**Kick-off memo: micro tail servo**

Our customer makes 360 to 470 class model helicopters and sells them through hobby dealers. It wants its own micro digital servo, with a coreless motor, for the tail rotor. The gyro corrects the tail without pause, so a slow or slack servo makes the tail wag. Plan for 5,000 a year.

**Performance**
- Travel of 60° each way, at 1200°/s on 7.4 V.
- Stall torque of 0.34 N m on 7.4 V, and 0.085 N m sustained. Gears and case must stand 0.40 N m, because pilots also fly on 8.4 V.
- Free play at the output of no more than 0.6°.
- Continuous correction through six-minute flights, one after another, at 40 °C.

**What it fits**
- A split mount that closes round the body, with a clear opening of 23.3 x 12.3 mm. Four M2 screws on a 28 x 6.8 mm pattern hold the servo.
- At most 22 mm below the mounting face and 12.5 mm above it.
- Horns with the 25-tooth spline, 4.9 mm across, a hub 3 mm deep and an M2.5 centre screw. The rod is hooked in 10 mm from the axis.
- Receiver supply of 4.8 to 8.4 V; pulses centred on 760 µs at 333 Hz; a flat three-wire lead with the usual three-way socket at 2.54 mm. The lead leaves at the output end, below the mounting face.

**Other needs**
- No more than 23 g with the lead, since the servo often sits far behind the main shaft.
- A mechanic who forces the horn past its travel must not break anything inside.
- Dealers must be able to change stripped gears without soldering.
- Black, in a finish that doesn't chip under the mount.

**Cost**
The works cost should stay under €40, for a shelf price near €90. The first year has to pay for any tooling. Processes and suppliers are open.

**Design reasoning**

Heights are in mm above the servo's base; x runs along the case towards the output.

## What the tail asks for

**1. Load cases.** On a 10 mm horn, 0.40 N m is a side pull of 40 N. The sustained 0.085 N m is a quarter of stall. Free play matters as much as torque, so I spend precision near the output, where gearing doesn't divide the error.

**2. The motor takes the whole width.** The opening leaves a body 12 wide. A motor inside closed 0.5 walls could be only about 11 across. At equal length its torque falls roughly with the square of diameter, to some 84%, which misses either torque or speed. I take a 12 x 15 coreless motor and open a 3 mm window in each long wall, where the metal would otherwise thin to nothing.

**3. Upright motor, output beside it.** The motor fills the rear, with its shaft up. The potentiometer hangs under the output, in the space beside the can. A motor lying down would need an angled gear stage.

## 158:1 in a room 10.5 wide

**4. Four meshes, not three.** The motor runs at 31,700 rpm and the output needs 200, so the ratio is about 158. Three equal meshes would be 5.4:1 each. With 8-tooth pinions at module 0.3, those wheels have 43 teeth and are 13 across: wider than the case. Four meshes of 7:23, 8:29, 8:29 and 9:33 give 158:1, and the largest wheel is 10.2.

- Torque: 3.3 mN m x 158 x 0.9⁴ = 0.34 N m.
- Speed: 31,700 / 158 = 200 rpm, or 1200°/s.

**5. Two pins for three compound gears.** A 9 mm wheel can move less than 0.8 off centre in this room, so every axis lies on the centre plane. Gears 1 and 3 share the middle pin; gear 2 runs on a rear pin above the motor. A bridge over the motor pinion carries that pin. Its front is cut back, so that gear 1 drops straight in.

**6. One module throughout.** Module 0.3 is the finest hob we have. Pinions of 7 to 9 teeth would be undercut, so they are shifted by 0.6, 0.55 and 0.5, and their wheels by as much the other way. This also thickens the metal round the bores.

**7. Steel matched to each mesh.** The pinions are 42CrMo4, hardened through and tempered, because a hard case would make such small tips brittle. Wheels 1 and 2 stay as sold, which saves a furnace run. Wheel 3 and the output gear are case-hardened 16MnCr5. The estimated flank pressure at 0.34 N m rises from 860 MPa in the first mesh to 2000 MPa in the last.

**8. Pins of 1.2.** At 0.40 N m the output wheel pushes back with 0.40 / 4.95 mm = 81 N, and wheel 3 adds 28 N on the same side: 109 N on the middle pin. Taken as simply supported over 5.35 mm, between the seats' lead-ins, it sees about 570 MPa, which hardened bearing steel carries, as its yield lies far above 1000. A 1.5 pin would leave only 0.24 under pinion 1's roots, against 0.39. Needle rollers serve as pins.

## Keeping the horn tight

**9. Close fits where they count.** Tooth play is 0.014 in the two slow meshes and 0.03 in the fast ones, or about a quarter of a degree at the spline. Bores with 0.008 play, pin seats and journals bring the estimate to 0.5°. We can't hone bores this small, so each of the three running pinions is lapped to a plug gauge after it is pressed into its wheel.

**10. Two ball bearings.** The spline must pass through the upper bearing, so that is 5 x 8 x 2; the lower is 3 x 6 x 2. Their centres are 8.1 apart. A 40 N pull at mid-spline puts 56 N on the upper one, and the teeth can add about 60 N. One shim, picked for each servo, limits end play to 0.05, which is cheaper than tighter faces everywhere.

**11. A stop before the sensor's end.** A hardened dowel under the output wheel meets two noses on the deck at 80°. The potentiometer turns 110° each way, so at the stop it is still 30° short of its own end.

## Case, heat and board

**12. Three milled aluminium sections.** Dies for three parts would weigh on 5,000 sets, walls of 0.3 to 0.5 are poor castings, and silicon-rich casting alloys anodise patchily. Plastic would hold the heat. 6061-T6 needs no dies and takes black anodising. At a quarter of stall the motor draws about 0.38 A through 4.9 ohms, or 0.7 W; it is bonded into the middle section, which spreads that heat.

**13. No wires to motor or sensor.** The board lies across the bottom, its bare back on the motor's brush cap. Two motor tags and three potentiometer legs pass through it and are soldered on the open side. A polyester sheet covers the metal floor. The lead turns from the board to a rubber grommet in the end wall, which closing the case squeezes by 0.3. No wire crosses a moving joint.

## Making

- **Case sections:** milled and anodised. Bosses and ceilings that set gear end play are held to ±0.015. Four grooves are cut in the middle section before anodising; cut after it, they would be bare metal.
- **Output gear:** turned, spline broached, teeth hobbed, hardened, ground and blackened. A groove below the spline lets the broach run out.
- **Pinions:** turned, bored, hobbed and hardened. The three running pinions have their teeth ground to stubs over the press seat.
- **Wheels:** turned and hobbed. Bores 1 and 2 are reamed; the hardened bore 3 is ground.
- **Grommet:** moulded in nitrile rubber, with a blade for the lead's hole.
- **Insulator:** die-cut polyester.
- **Board:** four-layer glass epoxy, with the parts on one face.
- **Bought:** motor, potentiometer, bearings, pins, shim, screws, plug and seal.

## Assembly and service

1. Press pinions into wheels and lap the bores. Bond the stop pin into the output gear and press the motor pinion onto its shaft.
2. Press the gear pins and lower bearing into the middle section; bond in the motor from below.
3. Drop in gears 1, 2, 3 and the output gear. Grease, gauge and shim.
4. Press the upper bearing into the top section and lower that on. The middle section's lip engages before the pins reach their seats.
5. Push the potentiometer onto the output's stub and glue it.
6. Fit the board, with its lead and grommet, and solder five joints.
7. Close the bottom with four M1.2 x 20 screws from above. They form their own threads, 1.8 deep, which also lock them.
8. Fit the plug to the lead, set the centre, test, and stick the seal over the lower seam.

For a gear change, the four screws come out and the top lifts off. Gears 1 to 3 and the output gear then lift out, and the soldered joints stay untouched. The motor pinion sits under the bridge and comes out only with the motor, which is glued and soldered. A new output gear or middle section needs the shim gauged and the centre set again.

## Check against the brief

| Target | Verdict |
|---|---|
| ±60°, 1200°/s | Travel met: the stop comes only at 80°. Speed falls short: 1200°/s is calculated at 7.4 V with no load on the horn, and leaves nothing for drag in the gears. The motor needs a faster winding, sized from the measured drag. Stall torque on 8.4 V, now about 0.39 N m, rises with it, so the controller reads the supply and caps the motor's mean voltage where stall would pass 0.40: at about 7.9 V, if the winding is 10% faster |
| 0.34 N m stall | To be tested with the new winding; the present one just reaches 0.34 by calculation, at a guessed 90% a mesh |
| 0.085 N m sustained; flights at 40 °C | To be tested: motor temperature and, over many flights, wear of brushes, potentiometer and gears |
| Stand 0.40 N m | To be tested. Wheel 2 is the tightest: about 1290 MPa on flanks that yield from 1340. The upper bearing's load, up to 56 + 60 = 116 N, needs checking too, against its maker's static rating |
| Play up to 0.6° | To be tested; estimate 0.5°, to which the ball bearings' own clearance and errors of centre distance must still be added. If the sum passes 0.6°, the slow meshes or bores must be closer |
| Opening and screw pattern | Met: body 23 x 12 in 23.3 x 12.3, holes of 2.5 at 28 x 6.8 |
| 22 below, 12.5 above | Met: 20 and 11.3 |
| Horn | Met: 25 teeth, 4.9 across; 3.5 of spline exposed, 3.15 below its chamfer, for a hub 3 deep; M2.5 thread 4 deep |
| Supply, pulse, lead | Signal and switching to be tested on the first board; three-way socket fitted; the lead leaves at the output end, 13.2 below the mounting face |
| 23 g | To be weighed: about 20 g calculated for the pieces; the lead and the board's parts add some 2 g |
| Forced horn | To be tested. At 0.40 N m the stop pin takes 119 N, some 480 MPa in bending at mid-contact. A soft grooved pin may bend at that; the hardened dowel yields only well above 1000. It is slipped in and bonded, since a press fit could crack the thin hard wall by the tooth roots. The noses see about 160 MPa at the deck, and their aluminium yields from 275. Pin and noses are still to be tested by hand on a horn, which can push harder than the motor |
| Gear change without soldering | Partly met: it holds for gears 1 to 3 and the output gear, but a stripped motor pinion by itself means unsoldering the motor. Dealers therefore get the middle section as a spare, with motor, sensor, board and lead already soldered, though it will cost much of a servo. For this and for a new output gear they also get shims, a depth gauge and the tool with which we set the centre in step 8. Spare and tools go out with the first servos. Whether so dear a spare will do for a motor pinion is still to be asked of the customer |
| Black finish | Met: the case is black anodised, grooves included. The screws, and the motor can that shows in the windows, would be bright metal as usually sold, so they are ordered plated in black nickel; paint would chip. Only the seal is white |
| €40 | Not costed: quotes are needed before release, also for the grommet's mould, the insulator's die and the broach, which the first 5,000 must pay for. Served by cases without dies, one module, needle rollers as pins, the picked shim and direct soldering |

Three weak points stay open. The windows and grooves leave the servo unsealed against water; the customer has yet to say if it must be sealed. The play depends on a hand lap, without which the gears could bind; a trial batch must show that it holds the 0.008. The motor driver's switching delays rest on estimated gate charges and need a scope before any board is released.

Still open, and not yet in the model that follows, is the motor's faster winding. It holds up release, and the voltage limit is set from its measured stall torque.

design.py (build123d, millimetres) builds the pieces and their assembly, and ends with product, the parts list, where each made piece names the folder of its shop programs. Its other words: bodies: what moves as one, the first standing still; joins: how the copies of a body hold; joints: a tree, each at 0 in the pose drawn; couples: gears, screws, belts and cables; cables: drawn only; order: each copy with the way it comes from, and how far; show: about six seconds of the product at work; yearly: how many are made in a year; spec: the ratings, loads, sizes and flows of such a product; drives: what moves each axis; tools: tool points with their payload; tolerances: datums, sizes and fits that matter, by piece. Part 1 of 2:

FILE: design.py
"""Micro high-voltage tail servo: coreless motor, four metal spur meshes, milled aluminium case."""

from collections import namedtuple
from math import acos, asin, cos, degrees, pi, radians, sin, tan

from build123d import *


# Case, outside
CASE_L, CASE_W, CASE_H, CORNER_R = 23, 12, 27, 1
SEAM_Z, DECK_Z = 8, 19.2  # where bottom cup, middle case and top case meet
TOP_CHAMFER, EDGE_BREAK, BLEND_R = 0.5, 0.2, 0.3  # the blend runs round the foot of the boss and along the roots of the lugs
BOSS_D, BOSS_Z, BOSS_CHAMFER, BOSS_HOLE_D = 9, 27.8, 0.3, 5.2
LUG_SPAN, LUG_Z, LUG_T = 32, 20, 1.1
LUG_HOLE_D, LUG_PITCH_X, LUG_PITCH_Y, LUG_SLOT_W = 2.5, 28, 6.8, 2
GROOVE_W, GROOVE_Z, GROOVE_PITCH, GROOVES = 0.8, 10.5, 2, 4
GROOVE_L, GROOVE_B, GROOVE_R = 22.8, 11.6, 1.7  # outline of a groove's floor; at the corners it lays the screws bare
WINDOW_W, WINDOW_Z = 3, 2.6
LABEL_D, LABEL_T, LABEL_Y, LABEL_Z = 7, 0.06, -0.7, 7.3

# Case screws
SCREW_D, SCREW_PITCH, SCREW_L = 1.2, 0.25, 20  # size and length
SCREW_HEAD_D, SCREW_HEAD_H, SCREW_SEAT_Z, SCREW_RECESS_D = 2, 0.7, 26.2, 3
SCREW_PITCH_X, SCREW_PITCH_Y = CASE_L - 2 * CORNER_R, CASE_W - 2 * CORNER_R
SCREW_HOLE_D, PILOT_D, PILOT_DEPTH = 1.3, 1.1, 3

# Lead-ins: lips, seats and journals; bores and seats of the small gears and their pins; thin walls and bought parts
LEAD_IN, FINE_LEAD_IN, THIN_LEAD_IN = 0.3, 0.15, 0.1

# Involute gears, 158:1 in all: teeth, profile shift, what the backlash takes off a tooth, and what is turned off its tip
MODULE, PRESSURE_ANGLE, ROOT_R = 0.3, 20, 0.1
FREE_MESH, CLOSE_MESH, TOPPING = 0.015, 0.007, 0.06  # the two slow meshes are close, for they make most of the output's backlash
Gear = namedtuple("Gear", "teeth shift thinning topping", defaults=[0])
MOTOR_PINION, WHEEL_1 = Gear(7, 0.6, FREE_MESH, TOPPING), Gear(23, -0.6, FREE_MESH)
PINION_1, WHEEL_2 = Gear(8, 0.55, FREE_MESH, TOPPING), Gear(29, -0.55, FREE_MESH)
PINION_2, WHEEL_3 = Gear(8, 0.55, CLOSE_MESH, TOPPING), Gear(29, -0.55, CLOSE_MESH)
PINION_3, OUTPUT_WHEEL = Gear(9, 0.5, CLOSE_MESH, TOPPING), Gear(33, -0.5, CLOSE_MESH)


def tip_d(gear):
    return MODULE * (gear.teeth + 2 + 2 * gear.shift) - 2 * gear.topping


def centres(pinion, wheel):
    return MODULE * (pinion.teeth + wheel.teeth) / 2


# Axes, all upright on the centre plane
OUTPUT_X = 5.75
MIDDLE_X = OUTPUT_X - centres(PINION_3, OUTPUT_WHEEL)
MOTOR_X = MIDDLE_X - centres(MOTOR_PINION, WHEEL_1)
REAR_X = MIDDLE_X - centres(PINION_1, WHEEL_2)
TRAVEL = 60  # degrees each way

# Bought units
MOTOR_D, MOTOR_L, MOTOR_Z, MOTOR_CAP_H = 12, 15, 18.4, 0.6  # MOTOR_Z: its front face, against the deck
MOTOR_SHAFT_D, MOTOR_SHAFT_OUT, MOTOR_KNURL = 1, 1.5, 0.06  # the shaft at the outer end of its float, and how far its knurl stands over
MOTOR_PILOT_D, MOTOR_PILOT_H, MOTOR_PIP_D, MOTOR_PIP_X = 3.5, 0.4, 1.4, -3.9  # the pilot centres the motor, and the pip clocks its tags
MOTOR_BUSH_D = 1.01  # the shaft's sleeve bearings
CAN_WALL, CAN_FRONT, PEDESTAL_D, MAGNET_D, MAGNET_L = 0.4, 0.6, 3, 8.2, 8.5
COIL_D, COIL_WALL, COIL_L, COMMUTATOR_D, COMMUTATOR_L, BRUSH_CAP_L = 10.6, 0.8, 11, 2, 1.5, 2.4
TAG_X, TAG_Y, TAG_W, TAG_T, TAG_L = 4.2, 3, 0.9, 0.2, 1.4  # solder tags on the brush cap
Bearing = namedtuple("Bearing", "bore outside width")
UPPER_BEARING, LOWER_BEARING, RING_WALL = Bearing(5, 8, 2), Bearing(3, 6, 2), 0.45  # MR85 and MR63
POT_W, POT_R, POT_H, POT_ROTOR_D = 7.6, 1.6, 2.6, 3.6
POT_LEG_X, POT_LEG_W, POT_LEG_T, POT_LEG_L = -2.4, 0.6, 0.3, 12  # its legs reach through the board
PIN_D, MIDDLE_PIN_L, REAR_PIN_L = 1.2, 7.8, 5.8  # needle rollers
STOP_PIN_D, STOP_PIN_L, STOP_PIN_DEPTH, STOP_R = 1.5, 4, 1.6, 3.4  # a hardened dowel, slipped into its hole and bonded
SHIM_D, SHIM_BORE, SHIM_T = 6, 5.05, 0.1  # picked for each servo, to leave the output END_PLAY at most

# Case, inside
FIT, PILOT_PLAY = 0.04, 0.01  # play across the lips and the glue gaps of motor and stop pin, and across the motor's pilot
GEAR_ROOM_L, GEAR_ROOM_W, ROOM_R = 22, 10.5, 3.6
CEILING_Z, SHELF_Z, SHELF_X = 25.3, 24.9, -3  # the ceiling steps down behind SHELF_X, over the second gear
# At stall the middle pin carries 93 N and the rear one 20: at most 480 MPa of bending
PIN_PRESS, PIN_SLIP, PIN_FLOOR = 0.012, 0.004, 0.3  # the pins are pressed down onto a floor in the middle case, and slip into the top case
PIN_FOOT_D, PIN_SEAT_D, PIN_SEAT_DEPTH = PIN_D - PIN_PRESS, PIN_D + PIN_SLIP, 1.3
PIN_BOSS_D, MIDDLE_BOSS_Z, REAR_BOSS_Z = 2.3, 20.2, 21.2  # bosses that deepen the pins' seats, and that the gears stand on
BEARING_PRESS, RELIEF, RELIEF_D = 0.01, 0.1, 7  # the relief keeps the boss off the inner ring
LIP_W, LIP_H, UPPER_LIP_H = 0.6, 0.8, 1.8  # the upper lip guides the top case before the pins reach their seats
BRIDGE_D, BRIDGE_Z, BRIDGE_ROOF_Z, BRIDGE_FRONT_D = 5.2, 21.1, 20, 7.6  # its front is cut back, so that the first wheel drops past it
PIP_HOLE_D = 1.5
STOP_ANGLE, STOP_W, STOP_Z = 80, 2.6, 22.9  # two noses on the lip end the stop pin's swing
SHOULDER_D, SHOULDER_T, POT_SEAT_DEPTH, POT_PLAY = 5.2, 0.6, 2, 0.1
WIRE_ROOM_X, WIRE_ROOM_R = 1.4, 2.9
BOARD_ROOM_L, BOARD_ROOM_W, FLOOR_T = 21.4, 10.4, 0.8
WIRE_ROOM_L, WIRE_ROOM_W = BOARD_ROOM_L / 2 - LIP_W - WIRE_ROOM_X, BOARD_ROOM_W - 2 * LIP_W
RIB_X, RIB_GAP = 3, 7.8  # the lower lip starts here, and leaves this gap for the grommet
MOTOR_BORE_D = MOTOR_D + FIT
UPPER_SEAT_D, LOWER_SEAT_D = UPPER_BEARING.outside - BEARING_PRESS, LOWER_BEARING.outside - BEARING_PRESS
LOWER_BEARING_Z = DECK_Z - LOWER_BEARING.width
POT_Z = LOWER_BEARING_Z - SHOULDER_T
MIDDLE_PIN_Z, REAR_PIN_Z = MOTOR_Z + PIN_FLOOR, BRIDGE_ROOF_Z + PIN_FLOOR

# Gear stack
# No machine here hones a bore under 3: the running bores are milled to size, and lapped to a plug gauge once the pinion is hardened and in its wheel
# Backlash at the spline, in degrees: teeth 0.26, bores 0.17, pin seats and journals 0.07, in all 0.5
BORE_PLAY = 0.008
PINION_BORE_D = PIN_D + BORE_PLAY
PRESS, HARD_PRESS, END_PLAY, WHEEL_GAP = 0.03, 0.022, 0.05, 0.1  # interference in the tempered wheels and in the hardened one
SEAT_1_D, SEAT_2_D, SEAT_3_D = 2.5, 2.5, 3  # bores of the wheels, gripped by the pinions' stub teeth
MOTOR_PINION_L, PINION_1_L = 1, 1.8
KNURL_BORE_BAND = 0.04  # the motor pinion's bore is this much over at most
STACK_BAND = 0.015  # each way, on the bosses, ceilings and pinion lengths that set the gears' end play
WHEEL_1_FACE, WHEEL_2_FACE, WHEEL_3_FACE, OUTPUT_FACE = 0.6, 0.7, 1, 2
HUB_D, HUB_H = 4.4, 1.7  # of the first wheel, which hangs round the middle pin's boss
PINION_1_Z, PINION_2_Z = MIDDLE_BOSS_Z, REAR_BOSS_Z
PINION_3_Z = PINION_1_Z + PINION_1_L + END_PLAY
WHEEL_1_Z = DECK_Z + WHEEL_GAP
PINION_2_L, PINION_3_L = SHELF_Z - END_PLAY - PINION_2_Z, CEILING_Z - END_PLAY - PINION_3_Z

# Output gear
SPLINE_TEETH, SPLINE_D, SPLINE_ROOT_D, SPLINE_LAND = 25, 4.9, 4.4, 0.08  # 25T servo spline of the 5 mm class
SPLINE_Z, SPLINE_TOP_Z, SPLINE_CHAMFER = 27.7, 31.3, 0.35
RUN_OUT_D, RUN_OUT_W = 4.3, 0.5  # a groove inside the boss, for the broach to run out in
HORN_SCREW_D, HORN_SCREW_PITCH, HORN_THREAD_DEPTH, HORN_DRILL_DEPTH = 2.5, 0.45, 4, 5  # depths
NECK_D, STUB_D, STUB_CHAMFER, POT_FLATS = 3.4, 2, 0.4, 1.5
JOURNAL_PLAY, STUB_GRIP = 0.003, 0.03  # the journals slip into the bearings; the flats are tight in the potentiometer
UPPER_JOURNAL_D, LOWER_JOURNAL_D = UPPER_BEARING.bore - JOURNAL_PLAY, LOWER_BEARING.bore - JOURNAL_PLAY
STUB_FLATS, RUN_OUT_Z = POT_FLATS + STUB_GRIP, SPLINE_Z - RUN_OUT_W
OUTPUT_WHEEL_Z, STUB_Z, STUB_TOP_Z = PINION_3_Z + WHEEL_3_FACE + WHEEL_GAP, POT_Z - POT_H, POT_Z + RELIEF
OUTPUT_WHEEL_TOP_Z = OUTPUT_WHEEL_Z + OUTPUT_FACE

# Board and insulator. The board lies with its bare back on the motor's brush cap, and its parts look at the cup's floor
BOARD_L, BOARD_W, BOARD_R, BOARD_T, INSULATOR_T, INSULATOR_RIM = 20.6, 9.6, 3.2, 0.8, 0.05, 0.2
LEAD_PAD_X, PAD_PITCH, WIRE_HOLE_D, TAG_HOLE_D = 5.7, 1.6, 0.8, 1.1  # plated holes for lead, potentiometer and motor
POT_PAD_X, MOTOR_PAD_X, BOARD_Z = OUTPUT_X + POT_LEG_X, MOTOR_X + TAG_X, MOTOR_Z - MOTOR_L

# Grommet, lead and plug
WIRE_D, LEAD_Z, LEAD_BEND_R = 1.2, 6.8, 3.6
NOTCH_W, NOTCH_H = 5, 2 * (SEAM_Z - LEAD_Z)
FLANGE_W, FLANGE_H, FLANGE_T, NOSE_L, NOSE_TAPER = 6.4, 3.6, 0.8, 2, 0.15
GROMMET_SQUEEZE = 0.3  # the neck is this much higher than its notch, so that closing the case grips the lead
GROMMET_SEAT_W, GROMMET_SEAT_L, GROMMET_SEAT_R = 7.6, 3, 0.8  # flat for the inner flange
PLUG_L, PLUG_W, PLUG_H, PLUG_GRIP_L, PLUG_STEP, PLUG_KEY = 14, 8.4, 2.6, 5.3, 0.2, 0.5
PLUG_PITCH, PLUG_PIN, PLUG_CAVITY = 2.54, 0.64, 1.7  # three-way servo socket for 0.64 square pins at 2.54
PLUG_WINDOW_X, PLUG_WINDOW_L, PLUG_LATCH_L, PLUG_LATCH_W = 3.5, 1.8, 2.6, 1.2
CONTACT_X, CONTACT_L, CONTACT_W, CONTACT_T = 0.8, 9, 1.3, 0.2
PLUG_AT, PLUG_TURN = (-3.2, -22.9, 0), -28
# The middle wire of the coiled ribbon: x, y, z, and the heading and rise of the ribbon's width towards the orange wire
LEAD_COILS = [
    (22.5, 0.0, 2.9, 90, 16), (30.0, 0.9, 0.9, 91, 15), (34.7, 0.7, 1.5, 88, 16), (37.0, -0.1, 3.9, 88, 13), (36.9, -0.7, 7.4, 90, 7),
    (34.5, -0.9, 9.9, 93, 1), (30.7, -1.3, 9.9, 97, -8), (28.2, -2.2, 7.4, 91, -18), (28.1, -3.3, 4.3, 82, -19), (31.6, -4.7, 1.2, 82, -12),
    (36.4, -5.3, 1.2, 84, -12), (40.0, -5.1, 3.9, 85, -13), (40.4, -4.1, 8.0, 88, -15), (37.1, -3.2, 10.8, 93, -20), (33.3, -3.8, 10.3, 94, -30),
    (31.5, -5.6, 7.8, 82, -35), (32.4, -7.5, 4.8, 75, -20), (37.2, -8.9, 2.2, 83, -8), (41.8, -9.5, 2.7, 79, -9), (44.2, -9.5, 5.8, 78, -11),
    (43.8, -8.6, 9.2, 79, -14), (41.0, -7.6, 11.3, 81, -17), (37.3, -7.3, 10.7, 84, -24), (34.9, -8.6, 7.8, 76, -30), (35.2, -10.7, 4.5, 61, -23),
    (37.0, -12.6, 2.6, 51, -10), (39.4, -14.7, 2.4, 49, 0), (41.5, -16.8, 4.5, 51, 10), (41.7, -17.9, 7.7, 59, 13), (39.6, -17.5, 10.9, 62, 10),
    (36.5, -16.2, 12.2, 65, 4), (33.0, -14.7, 11.3, 66, -6), (30.3, -14.2, 8.6, 62, -23), (28.8, -16.1, 4.6, 38, -31), (29.3, -20.3, 1.6, 20, -15),
    (30.3, -23.8, 0.8, 17, 5), (31.3, -27.2, 1.6, 22, 17), (31.7, -30.2, 4.0, 28, 21), (30.5, -31.7, 8.3, 25, 25), (28.0, -30.5, 11.9, 22, 29),
    (25.4, -27.2, 14.2, 19, 31), (23.9, -23.0, 14.3, 18, 31), (24.2, -19.3, 11.8, 16, 27), (25.7, -18.5, 8.0, 6, 21), (26.9, -21.0, 4.6, -9, 22),
    (26.3, -25.3, 2.6, -27, 32), (23.2, -30.2, 1.7, -46, 42), (18.7, -33.3, 1.3, -75, 34), (14.4, -32.9, 1.2, -105, 16),
]


def teeth(gear):
    """Outline of a spur gear, with a tooth on +x: involute flanks, radial below the base circle, and rounded roots."""
    angle = radians(PRESSURE_ANGLE)
    pitch_r, tip_r = MODULE * gear.teeth / 2, tip_d(gear) / 2
    base_r, root_r = pitch_r * cos(angle), pitch_r - (1.25 - gear.shift) * MODULE
    thickness = MODULE * (pi / 2 + 2 * gear.shift * tan(angle)) - gear.thinning
    step, swing = 360 / gear.teeth, asin(ROOT_R / (root_r + ROOT_R))
    foot_r = (root_r + ROOT_R) * cos(swing)

    def flank(r, side):
        roll = acos(min(base_r / r, 1))
        half = thickness / (2 * pitch_r) + tan(angle) - angle - tan(roll) + roll
        return Vector(r * cos(half), side * r * sin(half))

    def root(side):
        return flank(root_r, side).rotate(Axis.Z, side * degrees(swing))

    tooth = [Edge.make_three_point_arc(flank(tip_r, -1), (tip_r, 0), flank(tip_r, 1)),
             Edge.make_three_point_arc(root(1), Vector(root_r, 0).rotate(Axis.Z, step / 2), root(-1).rotate(Axis.Z, step))]
    for side in (-1, 1):
        tooth += [Edge.make_spline([flank(base_r + (tip_r - base_r) * share, side) for share in (0, 0.08, 0.2, 0.45, 0.7, 1)]),
                  Edge.make_line(flank(base_r, side), flank(foot_r, side)),
                  Edge.make_tangent_arc(flank(foot_r, side), -flank(foot_r, side), root(side))]
    return Face(Wire([edge.rotate(Axis.Z, k * step) for k in range(gear.teeth) for edge in tooth]))


def level(z):
    return Plane.XY.offset(z)


def edges_at(part, z):
    return part.edges().filter_by(lambda edge: abs(edge.bounding_box().min.Z - z) + abs(edge.bounding_box().max.Z - z) < 1e-4)


def lead_in(x, z, d, way, size=LEAD_IN):
    """The cone that breaks the mouth of a bore at height z; way is 1 if the bore runs up from there."""
    return Solid.make_cone(d / 2 + size, d / 2 - size, 2 * size, Plane((x, 0, z), z_dir=(0, 0, way)))


def end_chamfer(z, d, way, size):
    """The ring that breaks the end of a toothed shaft at height z; way is 1 if the shaft runs up from there."""
    corners = [(d / 2 - size, 0, z), (d / 2 + size, 0, z + 2 * way * size), (d / 2 + size, 0, z)]
    return Solid.revolve(Face(Wire.make_polygon(corners)), 360, Axis.Z)


UP = (Align.CENTER, Align.CENTER, Align.MIN)
DOWN = (Align.CENTER, Align.CENTER, Align.MAX)
SCREW_PLACES = [(sx * SCREW_PITCH_X / 2, sy * SCREW_PITCH_Y / 2) for sx, sy in ((-1, -1), (1, -1), (1, 1), (-1, 1))]
GROOVE_LEVELS = [GROOVE_Z + k * GROOVE_PITCH for k in range(GROOVES)]
PIN_FEET = [(MIDDLE_X, MIDDLE_BOSS_Z, MIDDLE_PIN_Z), (REAR_X, REAR_BOSS_Z, REAR_PIN_Z)]  # x, mouth and floor
PIN_HEADS = [(MIDDLE_X, CEILING_Z), (REAR_X, SHELF_Z)]  # x and mouth
WIRE_HOLES = [(x, k * PAD_PITCH) for x in (POT_PAD_X, LEAD_PAD_X) for k in (-1, 0, 1)]


def lug_outline():
    with BuildSketch() as outline:
        RectangleRounded(LUG_SPAN, CASE_W, CORNER_R)
        with Locations((-LUG_SPAN / 2, 0), (LUG_SPAN / 2, 0)):
            SlotCenterToCenter(LUG_SPAN - LUG_PITCH_X, LUG_SLOT_W, mode=Mode.SUBTRACT)
    return outline.sketch


def stop_noses():
    """The stop pin lies against a nose's flank after STOP_ANGLE."""
    turn = radians(STOP_ANGLE)
    x = OUTPUT_X + STOP_R * cos(turn) - STOP_PIN_D / 2 - STOP_W / 2
    y0, y1 = LOWER_BEARING.outside / 2 + FINE_LEAD_IN, GEAR_ROOM_W / 2 - LEAD_IN - FIT
    with BuildSketch() as noses:
        with Locations((x, (y0 + y1) / 2), (x, -(y0 + y1) / 2)):
            RectangleRounded(STOP_W, y1 - y0, EDGE_BREAK)
    return noses.sketch


def deck_outline():
    """The floor inside the upper lip."""
    with BuildSketch() as deck:
        RectangleRounded(GEAR_ROOM_L - 2 * LIP_W, GEAR_ROOM_W - 2 * LIP_W, ROOM_R - LIP_W)
        add(stop_noses(), mode=Mode.SUBTRACT)
        roots = deck.vertices().filter_by(lambda v: abs(abs(v.Y) - GEAR_ROOM_W / 2 + LIP_W) < 1e-4 and 0 < v.X < OUTPUT_X + 0.5)
        fillet(roots, 0.8)
    return deck.sketch


def bridge_outline():
    with BuildSketch() as bridge:
        with Locations((MOTOR_X, 0)):
            Circle(BRIDGE_D / 2)
        with Locations((MIDDLE_X, 0)):
            Circle(BRIDGE_FRONT_D / 2, mode=Mode.SUBTRACT)
        fillet(bridge.vertices().filter_by(lambda v: abs(v.Y) > 1), EDGE_BREAK)
    return bridge.sketch


def high_room():
    """Where the ceiling of the gear room stands at its full height."""
    with BuildSketch() as room:
        with Locations((SHELF_X, 0)):
            RectangleRounded(GEAR_ROOM_L / 2 - SHELF_X, GEAR_ROOM_W, ROOM_R, align=(Align.MIN, Align.CENTER))
    return room.sketch


def lower_lip():
    """It locates the bottom cup at the output end; the motor locates the other end."""
    with BuildSketch() as lip:
        RectangleRounded(BOARD_ROOM_L - FIT, BOARD_ROOM_W - FIT, ROOM_R - FIT / 2)
        with Locations((RIB_X, 0)):
            Rectangle(CASE_L, CASE_W, align=(Align.MIN, Align.CENTER), mode=Mode.INTERSECT)
    return lip.sketch


def wire_room():
    with BuildSketch() as room:
        with Locations((WIRE_ROOM_X + WIRE_ROOM_L / 2, 0)):
            RectangleRounded(WIRE_ROOM_L, WIRE_ROOM_W, WIRE_ROOM_R)
    return room.sketch


def make_top_case():
    with BuildPart() as top:
        with BuildSketch(level(DECK_Z)):
            RectangleRounded(CASE_L, CASE_W, CORNER_R)
        extrude(amount=CASE_H - DECK_Z)
        chamfer(edges_at(top, CASE_H), TOP_CHAMFER)
        with Locations((OUTPUT_X, 0, CASE_H)):
            Cylinder(BOSS_D / 2, BOSS_Z - CASE_H, align=UP)
        chamfer(edges_at(top, BOSS_Z), BOSS_CHAMFER)
        fillet(edges_at(top, CASE_H).filter_by(GeomType.CIRCLE).sort_by(SortBy.RADIUS)[-1], BLEND_R)
        # Lugs, for a helicopter frame's 28 x 6.8 micro servo pattern: a plate, blended into the walls and cut to its outline
        with BuildSketch(level(LUG_Z)):
            Rectangle(LUG_SPAN + 2, CASE_W + 2)
        extrude(amount=LUG_T)
        fillet(top.faces().filter_by(Plane.XY).filter_by_position(Axis.Z, LUG_Z + LUG_T / 2, LUG_Z + 2 * LUG_T)[0].inner_wires()[0].edges(), BLEND_R)
        with BuildSketch(level(LUG_Z)):
            Rectangle(LUG_SPAN + 2, CASE_W + 2)
            add(lug_outline(), mode=Mode.SUBTRACT)
            with GridLocations(LUG_PITCH_X, LUG_PITCH_Y, 2, 2):
                Circle(LUG_HOLE_D / 2)
        extrude(amount=2 * LUG_T, mode=Mode.SUBTRACT)
        with Locations(level(SCREW_SEAT_Z)), Locations(*SCREW_PLACES):
            Cylinder(SCREW_RECESS_D / 2, CASE_H - SCREW_SEAT_Z, align=UP, mode=Mode.SUBTRACT)
            Hole(SCREW_HOLE_D / 2)
        # Gear room, bearing seat and pin seats
        with BuildSketch(level(DECK_Z)):
            RectangleRounded(GEAR_ROOM_L, GEAR_ROOM_W, ROOM_R)
        extrude(amount=SHELF_Z - DECK_Z, mode=Mode.SUBTRACT)
        with BuildSketch(level(SHELF_Z)):
            add(high_room())
        extrude(amount=CEILING_Z - SHELF_Z, mode=Mode.SUBTRACT)
        chamfer(top.faces().sort_by(Axis.Z)[0].inner_wires().sort_by(SortBy.LENGTH)[-1].edges(), THIN_LEAD_IN)
        with Locations((OUTPUT_X, 0, CEILING_Z)):
            Cylinder(UPPER_SEAT_D / 2, UPPER_BEARING.width, align=UP, mode=Mode.SUBTRACT)
            Cylinder(RELIEF_D / 2, UPPER_BEARING.width + RELIEF, align=UP, mode=Mode.SUBTRACT)
            Hole(BOSS_HOLE_D / 2)
        add(lead_in(OUTPUT_X, CEILING_Z, UPPER_SEAT_D, 1), mode=Mode.SUBTRACT)
        for x, z in PIN_HEADS:
            with Locations((x, 0, z)):
                Cylinder(PIN_SEAT_D / 2, PIN_SEAT_DEPTH, align=UP, mode=Mode.SUBTRACT)
            add(lead_in(x, z, PIN_SEAT_D, 1, FINE_LEAD_IN), mode=Mode.SUBTRACT)
    return top.part


def make_middle_case():
    with BuildPart() as middle:
        with BuildSketch(level(SEAM_Z)):
            RectangleRounded(CASE_L, CASE_W, CORNER_R)
        extrude(amount=DECK_Z - SEAM_Z)
        with BuildSketch(*[level(z) for z in GROOVE_LEVELS]):
            Rectangle(CASE_L, CASE_W)
            RectangleRounded(GROOVE_L, GROOVE_B, GROOVE_R, mode=Mode.SUBTRACT)
        extrude(amount=GROOVE_W / 2, both=True, mode=Mode.SUBTRACT)
        with Locations(*SCREW_PLACES):
            Hole(SCREW_HOLE_D / 2)
        # Gear deck: lip, stop noses, the bridge over the motor pinion, and the seats of pins and bearing
        with BuildSketch(level(DECK_Z)):
            RectangleRounded(GEAR_ROOM_L - FIT, GEAR_ROOM_W - FIT, ROOM_R - FIT / 2)
        extrude(amount=UPPER_LIP_H)
        chamfer(edges_at(middle, DECK_Z + UPPER_LIP_H), LEAD_IN)
        with BuildSketch(level(DECK_Z)):
            add(deck_outline())
        extrude(amount=UPPER_LIP_H, mode=Mode.SUBTRACT)
        with BuildSketch(level(DECK_Z)):
            add(stop_noses())
        extrude(amount=STOP_Z - DECK_Z)
        with BuildSketch(level(DECK_Z)):
            add(bridge_outline())
        extrude(amount=BRIDGE_Z - DECK_Z)
        for x, mouth, floor in PIN_FEET:
            with Locations((x, 0, mouth)):
                Cylinder(PIN_BOSS_D / 2, mouth - DECK_Z, align=DOWN)
                Cylinder(PIN_FOOT_D / 2, mouth - floor, align=DOWN, mode=Mode.SUBTRACT)
            add(lead_in(x, mouth, PIN_FOOT_D, -1, THIN_LEAD_IN), mode=Mode.SUBTRACT)
        with Locations((OUTPUT_X, 0, DECK_Z)):
            Cylinder(LOWER_SEAT_D / 2, LOWER_BEARING.width, align=DOWN, mode=Mode.SUBTRACT)
            Hole(SHOULDER_D / 2)
        add(lead_in(OUTPUT_X, DECK_Z, LOWER_SEAT_D, -1, FINE_LEAD_IN), mode=Mode.SUBTRACT)
        # From below: lower lip, motor bore with its windows, wire room and potentiometer seat.
        # The wall round the motor is too thin for a lead-in; the can's round edge serves as one
        with BuildSketch(level(SEAM_Z)):
            add(lower_lip())
        extrude(amount=-LIP_H)
        chamfer(edges_at(middle, SEAM_Z - LIP_H), LEAD_IN)
        with Locations((RIB_X, 0, SEAM_Z)):
            Box(CASE_L, RIB_GAP, LIP_H, align=(Align.MIN, Align.CENTER, Align.MAX), mode=Mode.SUBTRACT)
        with Locations((MOTOR_X, 0, SEAM_Z)):
            Cylinder(MOTOR_BORE_D / 2, MOTOR_Z - SEAM_Z, align=UP, mode=Mode.SUBTRACT)
            Box(WINDOW_W, CASE_W, MOTOR_Z - SEAM_Z, align=UP, mode=Mode.SUBTRACT)
            Cylinder(MOTOR_PILOT_D / 2, BRIDGE_ROOF_Z - SEAM_Z, align=UP, mode=Mode.SUBTRACT)
        with Locations((MOTOR_X + MOTOR_PIP_X, 0, MOTOR_Z)):
            Cylinder(PIP_HOLE_D / 2, DECK_Z - MOTOR_Z, align=UP, mode=Mode.SUBTRACT)
        with BuildSketch(level(SEAM_Z - LIP_H)):
            add(wire_room())
        extrude(amount=POT_Z - POT_SEAT_DEPTH - SEAM_Z + LIP_H, mode=Mode.SUBTRACT)
        with BuildSketch(level(POT_Z)):
            with Locations((OUTPUT_X, 0)):
                RectangleRounded(POT_W + POT_PLAY, POT_W + POT_PLAY, POT_R)
        extrude(amount=-POT_SEAT_DEPTH, mode=Mode.SUBTRACT)
    return middle.part


def make_bottom_cup():
    with BuildPart() as cup:
        with BuildSketch():
            RectangleRounded(CASE_L, CASE_W, CORNER_R)
        extrude(amount=SEAM_Z)
        chamfer(edges_at(cup, 0), EDGE_BREAK)
        with BuildSketch(level(FLOOR_T)):
            RectangleRounded(BOARD_ROOM_L, BOARD_ROOM_W, ROOM_R)
        extrude(amount=SEAM_Z - FLOOR_T, mode=Mode.SUBTRACT)
        with Locations((MOTOR_X, 0, WINDOW_Z)):
            Cylinder(MOTOR_BORE_D / 2, SEAM_Z - WINDOW_Z, align=UP, mode=Mode.SUBTRACT)
            Box(WINDOW_W, CASE_W, SEAM_Z - WINDOW_Z, align=UP, mode=Mode.SUBTRACT)
        # Notch and flat seat for the grommet
        with Locations((CASE_L / 2, 0, SEAM_Z)):
            Box(2 * GROMMET_SEAT_L, NOTCH_W, NOTCH_H, align=DOWN, mode=Mode.SUBTRACT)
        with BuildSketch(level(SEAM_Z)):
            with Locations(((BOARD_ROOM_L - GROMMET_SEAT_L) / 2, 0)):
                RectangleRounded(GROMMET_SEAT_L, GROMMET_SEAT_W, GROMMET_SEAT_R)
        extrude(amount=-(NOTCH_H + FLANGE_H) / 2, mode=Mode.SUBTRACT)
        with Locations(level(SEAM_Z)), Locations(*SCREW_PLACES):
            Hole(PILOT_D / 2, PILOT_DEPTH)
    return cup.part


def serration():
    """The corners of one groove of the spline, about +x: lip, root and lip."""
    half = 180 / SPLINE_TEETH - degrees(SPLINE_LAND / SPLINE_D)
    lip = Vector(SPLINE_D / 2, 0)
    return lip.rotate(Axis.Z, -half), Vector(SPLINE_ROOT_D / 2, 0), lip.rotate(Axis.Z, half)


def make_output_gear():
    with BuildPart() as gear:
        with BuildSketch(level(SPLINE_Z)):
            Polygon(*[corner.rotate(Axis.Z, k * 360 / SPLINE_TEETH) for k in range(SPLINE_TEETH) for corner in serration()], align=None)
        extrude(amount=SPLINE_TOP_Z - SPLINE_Z)
        add(end_chamfer(SPLINE_TOP_Z, SPLINE_D, -1, SPLINE_CHAMFER), mode=Mode.SUBTRACT)
        with BuildSketch(level(OUTPUT_WHEEL_Z)):
            add(teeth(OUTPUT_WHEEL))
        extrude(amount=OUTPUT_FACE)
        # From the potentiometer's stub up: lower journal, neck, upper journal and run-out
        for d, z0, z1 in ((STUB_D, STUB_Z, STUB_TOP_Z), (LOWER_JOURNAL_D, LOWER_BEARING_Z, DECK_Z), (NECK_D, DECK_Z, OUTPUT_WHEEL_Z),
                          (UPPER_JOURNAL_D, OUTPUT_WHEEL_TOP_Z, RUN_OUT_Z), (RUN_OUT_D, RUN_OUT_Z, SPLINE_Z)):
            with Locations((0, 0, z0)):
                Cylinder(d / 2, z1 - z0, align=UP)
        with Locations((0, 0, STUB_TOP_Z)):
            Cone(STUB_D / 2, LOWER_JOURNAL_D / 2, LOWER_BEARING_Z - STUB_TOP_Z, align=UP)  # leads the journal into its bearing
        for z, size in ((STUB_Z, STUB_CHAMFER), (RUN_OUT_Z, LEAD_IN)):
            chamfer(edges_at(gear, z).sort_by(SortBy.RADIUS)[-1], size)
        with Locations(level(STUB_Z)), GridLocations(0, STUB_FLATS + STUB_D, 1, 2):
            Box(STUB_D, STUB_D, STUB_TOP_Z - STUB_Z, align=UP, mode=Mode.SUBTRACT)
        with Locations((STOP_R, 0, OUTPUT_WHEEL_Z)):
            Cylinder((STOP_PIN_D + FIT) / 2, STOP_PIN_DEPTH, align=UP, mode=Mode.SUBTRACT)
        with Locations((0, 0, SPLINE_TOP_Z)):
            CounterSinkHole(HORN_SCREW_D / 2, HORN_SCREW_D / 2 + EDGE_BREAK, HORN_THREAD_DEPTH, 90)
            Hole((HORN_SCREW_D - HORN_SCREW_PITCH) / 2, HORN_DRILL_DEPTH)
    return gear.part


def pinion(gear, length, bore, seat_d=None, seat_l=None):
    """A pinion standing on z = 0. Up to seat_l its teeth are ground down to stubs, which hold the wheel as a knurl does."""
    with BuildPart() as piece:
        with BuildSketch():
            add(teeth(gear))
            Circle(bore / 2, mode=Mode.SUBTRACT)
        extrude(amount=length)
        add(lead_in(0, 0, bore, 1, FINE_LEAD_IN), mode=Mode.SUBTRACT)
        if seat_d:
            with BuildSketch():
                Circle(tip_d(gear))
                Circle(seat_d / 2, mode=Mode.SUBTRACT)
            extrude(amount=seat_l, mode=Mode.SUBTRACT)
            add(end_chamfer(0, seat_d, 1, FINE_LEAD_IN), mode=Mode.SUBTRACT)
    return piece.part


def wheel(gear, face, bore, hub_h=None):
    """A wheel standing on z = 0; its pinion enters from above."""
    with BuildPart() as piece:
        with BuildSketch():
            add(teeth(gear))
        extrude(amount=face)
        if hub_h:
            Cylinder(HUB_D / 2, hub_h, align=UP)
        Hole(bore / 2)
        add(lead_in(0, hub_h or face, bore, -1, FINE_LEAD_IN), mode=Mode.SUBTRACT)
    return piece.part


SEAT_1_L = WHEEL_1_Z + HUB_H - PINION_1_Z


def make_motor_pinion():
    return pinion(MOTOR_PINION, MOTOR_PINION_L, MOTOR_SHAFT_D)


def make_pinion_1():
    return pinion(PINION_1, PINION_1_L, PINION_BORE_D, SEAT_1_D + PRESS, SEAT_1_L)


def make_pinion_2():
    return pinion(PINION_2, PINION_2_L, PINION_BORE_D, SEAT_2_D + PRESS, WHEEL_2_FACE)


def make_pinion_3():
    return pinion(PINION_3, PINION_3_L, PINION_BORE_D, SEAT_3_D + HARD_PRESS, WHEEL_3_FACE)


def make_wheel_1():
    return wheel(WHEEL_1, WHEEL_1_FACE, SEAT_1_D, HUB_H)


def make_wheel_2():
    return wheel(WHEEL_2, WHEEL_2_FACE, SEAT_2_D)


def make_wheel_3():
    return wheel(WHEEL_3, WHEEL_3_FACE, SEAT_3_D)


def make_grommet():
    """Origin: where the lead leaves the end wall; it runs along +x."""
    wall = (CASE_L - BOARD_ROOM_L) / 2
    with BuildPart() as grommet:
        with BuildSketch(Plane.YZ):
            RectangleRounded(FLANGE_W, FLANGE_H, 0.5)
        extrude(amount=FLANGE_T)
        with BuildSketch(Plane.YZ.offset(FLANGE_T)):
            RectangleRounded(NOTCH_W, NOTCH_H + 2 * NOSE_TAPER, 0.5)
        with BuildSketch(Plane.YZ.offset(FLANGE_T + NOSE_L)):
            RectangleRounded(NOTCH_W - 2 * NOSE_TAPER, NOTCH_H, 0.5)
        loft()
        with BuildSketch(Plane.YZ):
            Rectangle(NOTCH_W, NOTCH_H + GROMMET_SQUEEZE)
        extrude(amount=-wall)
        # The inner flange ends flush with the seam, under the middle case
        with BuildSketch(Plane.YZ.offset(-wall)):
            with Locations((0, NOTCH_H / 2)):
                Rectangle(GROMMET_SEAT_W - 2 * GROMMET_SEAT_R, (NOTCH_H + FLANGE_H) / 2, align=(Align.CENTER, Align.MAX))
        extrude(amount=-FLANGE_T)
        with BuildSketch(Plane.YZ):
            SlotOverall(3 * WIRE_D, WIRE_D)
        extrude(amount=FLANGE_T + NOSE_L, both=True, mode=Mode.SUBTRACT)
    return grommet.part


def make_control_board():
    with BuildPart() as board:
        with BuildSketch():
            RectangleRounded(BOARD_L, BOARD_W, BOARD_R)
            with Locations(*WIRE_HOLES):
                Circle(WIRE_HOLE_D / 2, mode=Mode.SUBTRACT)
            with Locations((MOTOR_PAD_X, -TAG_Y), (MOTOR_PAD_X, TAG_Y)):
                Circle(TAG_HOLE_D / 2, mode=Mode.SUBTRACT)
        extrude(amount=BOARD_T)
    return board.part


def make_insulator():
    with BuildPart() as sheet:
        with BuildSketch():
            RectangleRounded(BOARD_L + 2 * INSULATOR_RIM, BOARD_W + 2 * INSULATOR_RIM, BOARD_R + INSULATOR_RIM)
        extrude(amount=INSULATOR_T)
    return sheet.part


def make_motor_can():
    """The motor's pieces have their origin on its front face; the shaft points up."""
    with BuildPart() as can:
        Cylinder(MOTOR_D / 2, MOTOR_L - MOTOR_CAP_H, align=DOWN)
        fillet(edges_at(can, 0), CAN_WALL)
        chamfer(edges_at(can, MOTOR_CAP_H - MOTOR_L), THIN_LEAD_IN)
        with Locations((0, 0, -CAN_FRONT)):
            Cylinder(MOTOR_D / 2 - CAN_WALL, MOTOR_L, align=DOWN, mode=Mode.SUBTRACT)
            Cylinder(PEDESTAL_D / 2, MAGNET_L + 1.5, align=DOWN)
        Cylinder((MOTOR_PILOT_D - PILOT_PLAY) / 2, MOTOR_PILOT_H, align=UP)
        with Locations((MOTOR_PIP_X, 0, 0)):
            Cylinder(MOTOR_PIP_D / 2, MOTOR_PILOT_H, align=UP)
        chamfer(edges_at(can, MOTOR_PILOT_H), THIN_LEAD_IN)
        Hole(MOTOR_BUSH_D / 2)
    return can.part


def make_motor_magnet():
    with BuildPart() as magnet:
        with BuildSketch(level(-CAN_FRONT - 1)):
            Circle(MAGNET_D / 2)
            Circle(PEDESTAL_D / 2, mode=Mode.SUBTRACT)
        extrude(amount=-MAGNET_L)
    return magnet.part


def make_motor_cap():
    with BuildPart() as cap:
        with Locations((0, 0, -MOTOR_L)):
            Cylinder(MOTOR_D / 2 - THIN_LEAD_IN, MOTOR_CAP_H, align=UP)
            chamfer(edges_at(cap, -MOTOR_L), LEAD_IN)  # leads the cup over the motor
            Cylinder(MOTOR_D / 2 - CAN_WALL, BRUSH_CAP_L, align=UP)
        with Locations((0, 0, MOTOR_CAP_H + 0.3 - MOTOR_L)):
            Cylinder(COIL_D / 2 - COIL_WALL, BRUSH_CAP_L, align=UP, mode=Mode.SUBTRACT)
            Cylinder(MOTOR_BUSH_D / 2, MOTOR_CAP_H, align=DOWN, mode=Mode.SUBTRACT)
    return cap.part


def make_motor_tag():
    with BuildPart() as tag:
        Box(TAG_T, TAG_W, TAG_L, align=DOWN)
        chamfer(edges_at(tag, -TAG_L).filter_by(Axis.X), LEAD_IN)
    return tag.part


def make_motor_coil():
    """The cup winding, with its moulded hub and the commutator."""
    with BuildPart() as coil:
        with Locations((0, 0, -2 * CAN_FRONT)):
            Cylinder(COIL_D / 2, COIL_L, align=DOWN)
            Cylinder(COIL_D / 2 - COIL_WALL, COIL_L - 1, align=DOWN, mode=Mode.SUBTRACT)
        with Locations((0, 0, -2 * CAN_FRONT - COIL_L)):
            Cylinder(COMMUTATOR_D / 2, COMMUTATOR_L, align=DOWN)
        Hole(MOTOR_SHAFT_D / 2)
    return coil.part


def make_motor_shaft():
    with BuildPart() as shaft:
        with Locations((0, 0, MOTOR_SHAFT_OUT)):
            Cylinder(MOTOR_SHAFT_D / 2, MOTOR_SHAFT_OUT + MOTOR_L - 0.35, align=DOWN)
            Cylinder((MOTOR_SHAFT_D + MOTOR_KNURL) / 2, MOTOR_PINION_L, align=DOWN)
        chamfer(edges_at(shaft, MOTOR_SHAFT_OUT), THIN_LEAD_IN)
    return shaft.part


def make_potentiometer():
    with BuildPart() as pot:
        with BuildSketch():
            RectangleRounded(POT_W, POT_W, POT_R)
            Circle(POT_ROTOR_D / 2 + 0.03, mode=Mode.SUBTRACT)
        extrude(amount=-POT_H)
        chamfer(pot.faces().sort_by(Axis.Z)[-1].outer_wire().edges(), LEAD_IN)
        with Locations((0, 0, -POT_H / 2)):
            Cylinder(POT_W / 2 - 1, 0.7, mode=Mode.SUBTRACT)  # room for the wiper's disc
        with Locations((POT_LEG_X, 0, -POT_H)), GridLocations(0, PAD_PITCH, 1, 3):
            Box(POT_LEG_T, POT_LEG_W, POT_LEG_L, align=DOWN)
        chamfer(edges_at(pot, -POT_H - POT_LEG_L).filter_by(Axis.X), EDGE_BREAK)
    return pot.part


def make_potentiometer_rotor():
    with BuildPart() as rotor:
        Cylinder(POT_ROTOR_D / 2, POT_H, align=DOWN)
        with Locations((0, 0, -POT_H / 2)):
            Cylinder(POT_W / 2 - 1.1, 0.6)
        with BuildSketch():
            Circle((STUB_D + FIT) / 2)
            Rectangle(POT_W, POT_FLATS, mode=Mode.INTERSECT)
        extrude(amount=-POT_H, mode=Mode.SUBTRACT)
    return rotor.part


def ring(outside, bore, width):
    with BuildPart() as piece:
        with BuildSketch():
            Circle(outside / 2)
            Circle(bore / 2, mode=Mode.SUBTRACT)
        extrude(amount=width)
    return piece.part


def outer_ring(bearing):
    with BuildPart() as piece:
        add(ring(bearing.outside, bearing.outside - 2 * RING_WALL, bearing.width))
        chamfer(piece.edges().filter_by(GeomType.CIRCLE).group_by(SortBy.RADIUS)[-1], THIN_LEAD_IN)
        with Locations((0, 0, 0.3)):
            add(ring(bearing.outside - RING_WALL, bearing.bore + 2 * RING_WALL + 0.02, bearing.width - 0.6))
    return piece.part


def inner_ring(bearing):
    with BuildPart() as piece:
        add(ring(bearing.bore + 2 * RING_WALL, bearing.bore, bearing.width))
        chamfer(piece.edges().filter_by(GeomType.CIRCLE).group_by(SortBy.RADIUS)[0], THIN_LEAD_IN)
    return piece.part


def make_upper_outer_ring():
    return outer_ring(UPPER_BEARING)


def make_upper_inner_ring():
    return inner_ring(UPPER_BEARING)


def make_lower_outer_ring():
    return outer_ring(LOWER_BEARING)


def make_lower_inner_ring():
    return inner_ring(LOWER_BEARING)


def make_shim():
    return ring(SHIM_D, SHIM_BORE, SHIM_T)


def dowel(length, d=PIN_D):
    with BuildPart() as pin:
        Cylinder(d / 2, length, align=DOWN)
        chamfer(pin.edges().filter_by(GeomType.CIRCLE), THIN_LEAD_IN)
    return pin.part


def make_middle_pin():
    return dowel(MIDDLE_PIN_L)


def make_rear_pin():
    return dowel(REAR_PIN_L)


def make_stop_pin():
    return dowel(STOP_PIN_L, STOP_PIN_D)


def make_case_screw():
    with BuildPart() as screw:
        Cylinder(SCREW_HEAD_D / 2, SCREW_HEAD_H, align=UP)
        fillet(edges_at(screw, SCREW_HEAD_H), 0.35)
        Cylinder(SCREW_D / 2, SCREW_L, align=DOWN)
        chamfer(edges_at(screw, -SCREW_L), SCREW_PITCH / 2)
        for plane in (Plane.XZ, Plane.YZ):  # cross recess
            with BuildSketch(plane):
                Polygon((-0.7, SCREW_HEAD_H), (-0.2, 0.1), (0.2, 0.1), (0.7, SCREW_HEAD_H), align=None)
            extrude(amount=0.16, both=True, mode=Mode.SUBTRACT)
    return screw.part


def make_inspection_seal():
    with BuildPart() as seal:
        Cylinder(LABEL_D / 2, LABEL_T, align=UP)
    return seal.part


def make_plug_housing():
    """Origin: under the middle of its mouth; the wires leave towards +x."""
    ways = [(0, k * PLUG_PITCH) for k in (-1, 0, 1)]
    latch_x = PLUG_WINDOW_X + PLUG_WINDOW_L
    with BuildPart() as plug:
        with Locations((0, 0, PLUG_H)):
            Box(PLUG_L, PLUG_W - 2 * PLUG_STEP, PLUG_H - PLUG_STEP, align=(Align.MIN, Align.CENTER, Align.MAX))
        chamfer(plug.edges().filter_by(Axis.X).group_by(Axis.Z)[0], PLUG_KEY)  # keys it in the receiver
        with Locations((PLUG_L, 0, 0)):
            Box(PLUG_GRIP_L, PLUG_W, PLUG_H, align=(Align.MAX, Align.CENTER, Align.MIN))
        with Locations((0, 0, PLUG_H / 2)), Locations(*ways):
            with Locations((CONTACT_X, 0)):
                Box(PLUG_L, PLUG_CAVITY, PLUG_CAVITY, align=(Align.MIN, Align.CENTER, Align.CENTER), mode=Mode.SUBTRACT)
        for _, y in ways:  # funnels for the pins
            with BuildSketch(Plane.YZ), Locations((y, PLUG_H / 2)):
                Rectangle(PLUG_CAVITY, PLUG_CAVITY)
            with BuildSketch(Plane.YZ.offset(CONTACT_X)), Locations((y, PLUG_H / 2)):
                Rectangle(PLUG_PIN + 0.2, PLUG_PIN + 0.2)
            loft(mode=Mode.SUBTRACT)
        # The window over the contacts, and a latch tongue behind each
        with BuildSketch(Plane.XZ):
            Polygon((PLUG_WINDOW_X, PLUG_H), (PLUG_WINDOW_X, PLUG_H - 0.6), (latch_x - 0.5, PLUG_H - 0.6), (latch_x, PLUG_H), align=None)
        extrude(amount=PLUG_W / 2, both=True, mode=Mode.SUBTRACT)
        with BuildSketch(level(PLUG_H)), Locations(*ways):
            with Locations((PLUG_WINDOW_X, 0)):
                Rectangle(PLUG_WINDOW_L + PLUG_LATCH_L, PLUG_CAVITY + 0.3, align=(Align.MIN, Align.CENTER))
            with Locations((latch_x, 0)):
                Rectangle(PLUG_LATCH_L, PLUG_LATCH_W, align=(Align.MIN, Align.CENTER), mode=Mode.SUBTRACT)
        extrude(amount=-PLUG_H / 2, mode=Mode.SUBTRACT)
    return plug.part


def make_plug_contact():
    """A folded socket with its crimp barrel; the band stands up in front of the housing's latch."""
    along = (Align.MIN, Align.CENTER, Align.CENTER)
    band_x = PLUG_WINDOW_X + 0.7 - CONTACT_X
    with BuildPart() as contact:
        with BuildSketch(Plane.YZ):
            with Locations((0, (CONTACT_W - PLUG_CAVITY) / 2)):
                RectangleRounded(CONTACT_W, CONTACT_W, CONTACT_T)
        extrude(amount=CONTACT_L)
        with BuildSketch(Plane.YZ.offset(band_x)):
            with Locations((0, 0.1)):
                RectangleRounded(PLUG_CAVITY - 0.1, PLUG_CAVITY + 0.2, 2 * CONTACT_T)
        extrude(amount=0.9)
        Box(CONTACT_L / 2, PLUG_PIN, PLUG_PIN, align=along, mode=Mode.SUBTRACT)
    return contact.part


def on_axis(x, z, turn=0):
    return Location((x, 0, z), (0, 0, turn))


def gap_towards(heading, gear):
    """The turn that brings a gap between two teeth to that heading."""
    return heading + 180 / gear.teeth

PLUG_PLACE = Location(PLUG_AT, (0, 0, PLUG_TURN))

if __name__ == "__main__":
    screw, tag, contact = make_case_screw(), make_motor_tag(), make_plug_contact()
    motor = on_axis(MOTOR_X, MOTOR_Z)
    assembly = Compound(children=[
        Location() * make_middle_case(),  # Middle case-1
        Location() * make_top_case(),  # Top case-1
        Location() * make_bottom_cup(),  # Bottom cup-1
        *[Location((x, y, SCREW_SEAT_Z)) * screw for x, y in SCREW_PLACES],  # Case screw
        motor * make_motor_can(),  # Motor can-1
        motor * make_motor_magnet(),  # Motor magnet-1
        motor * make_motor_cap(),  # Motor brush cap-1
        *[motor * Location((TAG_X, side * TAG_Y, -MOTOR_L)) * tag for side in (-1, 1)],  # Motor tag
        motor * make_motor_coil(),  # Motor coil-1
        motor * make_motor_shaft(),  # Motor shaft-1
        on_axis(MOTOR_X, MOTOR_Z + MOTOR_SHAFT_OUT - MOTOR_PINION_L) * make_motor_pinion(),  # Motor pinion-1
        on_axis(MIDDLE_X, MIDDLE_PIN_Z + MIDDLE_PIN_L) * make_middle_pin(),  # Middle pin-1
        on_axis(REAR_X, REAR_PIN_Z + REAR_PIN_L) * make_rear_pin(),  # Rear pin-1
        on_axis(MIDDLE_X, WHEEL_1_Z, gap_towards(180, WHEEL_1)) * make_wheel_1(),  # Gear wheel 1-1
        on_axis(MIDDLE_X, PINION_1_Z, 180) * make_pinion_1(),  # Pinion 1-1
        on_axis(REAR_X, PINION_2_Z, gap_towards(0, WHEEL_2)) * make_wheel_2(),  # Gear wheel 2-1
        on_axis(REAR_X, PINION_2_Z) * make_pinion_2(),  # Pinion 2-1
        on_axis(MIDDLE_X, PINION_3_Z, gap_towards(180, WHEEL_3)) * make_wheel_3(),  # Gear wheel 3-1
        on_axis(MIDDLE_X, PINION_3_Z) * make_pinion_3(),  # Pinion 3-1
        on_axis(OUTPUT_X, 0) * make_output_gear(),  # Output gear-1
        on_axis(OUTPUT_X, OUTPUT_WHEEL_TOP_Z) * make_shim(),  # Thrust shim-1
        on_axis(OUTPUT_X + STOP_R, OUTPUT_WHEEL_Z + STOP_PIN_DEPTH) * make_stop_pin(),  # Stop pin-1
        on_axis(OUTPUT_X, CEILING_Z) * make_upper_outer_ring(),  # Upper bearing outer ring-1
        on_axis(OUTPUT_X, CEILING_Z) * make_upper_inner_ring(),  # Upper bearing inner ring-1
        on_axis(OUTPUT_X, LOWER_BEARING_Z) * make_lower_outer_ring(),  # Lower bearing outer ring-1
        on_axis(OUTPUT_X, LOWER_BEARING_Z) * make_lower_inner_ring(),  # Lower bearing inner ring-1
        on_axis(OUTPUT_X, POT_Z) * make_potentiometer(),  # Potentiometer-1
        on_axis(OUTPUT_X, POT_Z) * make_potentiometer_rotor(),  # Potentiometer rotor-1
        Location((0, 0, FLOOR_T)) * make_insulator(),  # Insulator-1
        Location((0, 0, BOARD_Z), (180, 0, 0)) * make_control_board(),  # Control board-1
        Location((CASE_L / 2, 0, LEAD_Z)) * make_grommet(),  # Grommet-1
        Location((-CASE_L / 2, LABEL_Y, LABEL_Z), (0, -90, 0)) * make_inspection_seal(),  # Inspection seal-1
        PLUG_PLACE * make_plug_housing(),  # Plug housing-1
        *[PLUG_PLACE * Location((CONTACT_X, k * PLUG_PITCH, PLUG_H / 2)) * contact for k in (-1, 0, 1)],  # Plug contact
    ])


def way_point(point, direction):
    return ["case", [round(v, 3) for v in Vector(point)], [round(v, 3) for v in Vector(direction).normalized()]]


def lead_wire(side, finish):
    """One wire of the ribbon: from its hole in the board through the grommet and the coils to its contact."""
    y = side * WIRE_D
    nose = Vector(CASE_L / 2 + FLANGE_T + NOSE_L, y, LEAD_Z)
    coils = [Vector(x, cy, z) + Vector(cos(radians(rise)), 0, sin(radians(rise))).rotate(Axis.Z, heading) * y for x, cy, z, heading, rise in LEAD_COILS]
    mouth, crimp = ((PLUG_PLACE * Location((x, -side * PLUG_PITCH, PLUG_H / 2))).position for x in (PLUG_L, CONTACT_X + CONTACT_L))
    run = [nose, *coils, mouth]
    points = [
        way_point((LEAD_PAD_X, side * PAD_PITCH, BOARD_Z), (0.05, 0, 1)),
        way_point((LEAD_PAD_X + LEAD_BEND_R, y, LEAD_Z), (1, 0, 0)),
        way_point(nose, (1, 0, 0)),
        *[way_point(b, (b - a).normalized() * (c - b).length + (c - b).normalized() * (b - a).length) for a, b, c in zip(run, run[1:], run[2:])],
        way_point(mouth, crimp - mouth),
        way_point(crimp, crimp - mouth),
    ]
    return {"d": WIRE_D, "finish": finish, "through": points}


def mesh(follows, drive, pinion_gear, wheel_gear, between):
    return {"follows": follows, "drive": drive, "ratio": -wheel_gear.teeth / pinion_gear.teeth, "between": between}


def hinge(name, x, z, **more):
    return {"name": name, "type": "hinge", "on": "case", "moves": name, "at": [x, 0, z], "axis": [0, 0, 1], **more}


def down(copies, travel=12):
    return {"put": copies, "from": [0, 0, 1], "travel": travel}


def up(copies, travel=12):
    return {"put": copies, "from": [0, 0, -1], "travel": travel}


MOTOR = "coreless DC motor 12 x 15, can plated in black nickel, shaft 1 knurled to 1.06, pilot 3.5, 7.4 V, 31700 rpm, stall 3.3 mN m at 1.5 A"
POTENTIOMETER = "hollow-shaft potentiometer 5k linear, 7.6 x 7.6 x 2.6, 220 deg, legs 12 long"
MR85, MR63 = "ball bearing MR85, 5 x 8 x 2", "ball bearing MR63, 3 x 6 x 2"
PLUG = "3-way servo plug, JR type, 2.54 mm pitch, 3 A, with crimp socket contacts"
ALUMINIUM, CASE_STEEL, ALLOY_STEEL = "aluminium 6061-T6", "case-hardening steel 16MnCr5", "alloy steel 42CrMo4"
# Flank pressure at stall, first mesh to last: 860, 1190, 1690 and 2000 MPa, and half of that at the lasting torque.
# The two fast wheels, at 30 HRC as sold, yield from 1340; the running pinions, hardened through and tempered to 50 HRC so that their tips stay tough, from 2500.
MOTOR_COPIES = ["Motor can-1", "Motor magnet-1", "Motor brush cap-1", "Motor tag-1", "Motor tag-2", "Motor coil-1", "Motor shaft-1"]
THRUST_R = (PIN_D + PIN_BOSS_D) / 4  # where the gears' thrust faces are gauged
PLUG_COPIES = ["Plug housing-1", "Plug contact-1", "Plug contact-2", "Plug contact-3"]

product = {
    "name": "Micro digital coreless tail servo",
    "yearly": 5000,
    "pieces": {
        "Top case": {"folder": "top_case", "material": ALUMINIUM, "finish": "black anodised"},
        "Middle case": {"folder": "middle_case", "material": ALUMINIUM, "finish": "black anodised"},
        "Bottom cup": {"folder": "bottom_cup", "material": ALUMINIUM, "finish": "black anodised"},
        "Output gear": {"folder": "output_gear", "material": CASE_STEEL, "finish": "blackened steel"},
        "Motor pinion": {"folder": "motor_pinion", "material": ALLOY_STEEL, "finish": "steel"},
        "Pinion 1": {"folder": "pinion_1", "material": ALLOY_STEEL, "finish": "steel"},
        "Pinion 2": {"folder": "pinion_2", "material": ALLOY_STEEL, "finish": "steel"},
        "Pinion 3": {"folder": "pinion_3", "material": ALLOY_STEEL, "finish": "steel"},
        "Gear wheel 1": {"folder": "wheel_1", "material": ALLOY_STEEL, "finish": "steel"},
        "Gear wheel 2": {"folder": "wheel_2", "material": ALLOY_STEEL, "finish": "steel"},
        "Gear wheel 3": {"folder": "wheel_3", "material": CASE_STEEL, "finish": "steel"},
        "Grommet": {"folder": "grommet", "material": "rubber NBR", "finish": "black rubber"},
        "Insulator": {"folder": "insulator", "material": "PET", "finish": "white plastic"},
        "Control board": {"folder": "control_board", "material": "FR4", "finish": "black plastic"},
        "Case screw": {"bought": "cross-recess pan head thread-forming screw M1.2 x 20, head 2, black nickel", "material": "steel, nickel plated", "finish": "blackened steel", "grams": 0.18,
                       "threads": [{"male": True, "d": SCREW_D, "pitch": -SCREW_PITCH, "from": [0, 0, 5 - SCREW_L], "to": [0, 0, -SCREW_L]}]},
        "Motor can": {"bought": MOTOR, "material": "steel, nickel plated", "finish": "blackened steel", "grams": 2.5},
        "Motor magnet": {"bought": MOTOR, "material": "neodymium magnet", "finish": "steel", "grams": 2.7},
        "Motor brush cap": {"bought": MOTOR, "material": "PBT-GF30", "finish": "black plastic", "grams": 0.25},
        "Motor tag": {"bought": MOTOR, "material": "brass C260", "finish": "brass", "grams": 0.002},
        "Motor coil": {"bought": MOTOR, "material": "copper", "finish": "copper", "grams": 0.95},
        "Motor shaft": {"bought": MOTOR, "material": "stainless steel 420", "finish": "steel", "grams": 0.1},
        "Potentiometer": {"bought": POTENTIOMETER, "material": "PBT-GF30", "finish": "green plastic", "grams": 0.3},
        "Potentiometer rotor": {"bought": POTENTIOMETER, "material": "acetal (POM)", "finish": "white plastic", "grams": 0.04},
        "Upper bearing outer ring": {"bought": MR85, "material": "bearing steel 100Cr6", "finish": "steel", "grams": 0.2},
        "Upper bearing inner ring": {"bought": MR85, "material": "bearing steel 100Cr6", "finish": "steel", "grams": 0.11},
        "Lower bearing outer ring": {"bought": MR63, "material": "bearing steel 100Cr6", "finish": "steel", "grams": 0.14},
        "Lower bearing inner ring": {"bought": MR63, "material": "bearing steel 100Cr6", "finish": "steel", "grams": 0.07},
        "Middle pin": {"bought": "needle roller pin 1.2 x 7.8, hardened and ground 0/-0.002", "material": "bearing steel 100Cr6", "finish": "steel", "grams": 0.07},
        "Rear pin": {"bought": "needle roller pin 1.2 x 5.8, hardened and ground 0/-0.002", "material": "bearing steel 100Cr6", "finish": "steel", "grams": 0.05},
        "Stop pin": {"bought": "dowel pin 1.5 x 4, hardened and ground, ISO 8734", "material": "bearing steel 100Cr6", "finish": "steel", "grams": 0.055},
        "Thrust shim": {"bought": "shim washer 5 x 6 x 0.1, steel, from a set of 0.05 to 0.2 in steps of 0.025", "material": "spring steel", "finish": "steel", "grams": 0.006},
        "Inspection seal": {"bought": "round self-adhesive label 7 mm", "material": "PET", "finish": "white plastic", "grams": 0.003},
        "Plug housing": {"bought": PLUG, "material": "PA6", "finish": "black plastic", "grams": 0.22},
        "Plug contact": {"bought": PLUG, "material": "phosphor bronze", "finish": "nickel", "grams": 0.06},
    },
    "tolerances": {
        "Motor pinion": {"features": [{"at": [MOTOR_SHAFT_D / 2, 0, MOTOR_PINION_L / 2], "size": [0, KNURL_BORE_BAND]}]},
        **{f"Pinion {k}": {"features": [{"at": [THRUST_R, 0, length], "place": STACK_BAND}]}
           for k, length in ((1, PINION_1_L), (2, PINION_2_L), (3, PINION_3_L))},
        "Middle case": {"features": [{"at": [x, THRUST_R, z], "place": STACK_BAND} for x, z, _ in PIN_FEET]},
        "Top case": {"features": [{"at": [x, THRUST_R, z], "place": STACK_BAND} for x, z in PIN_HEADS]},
    },
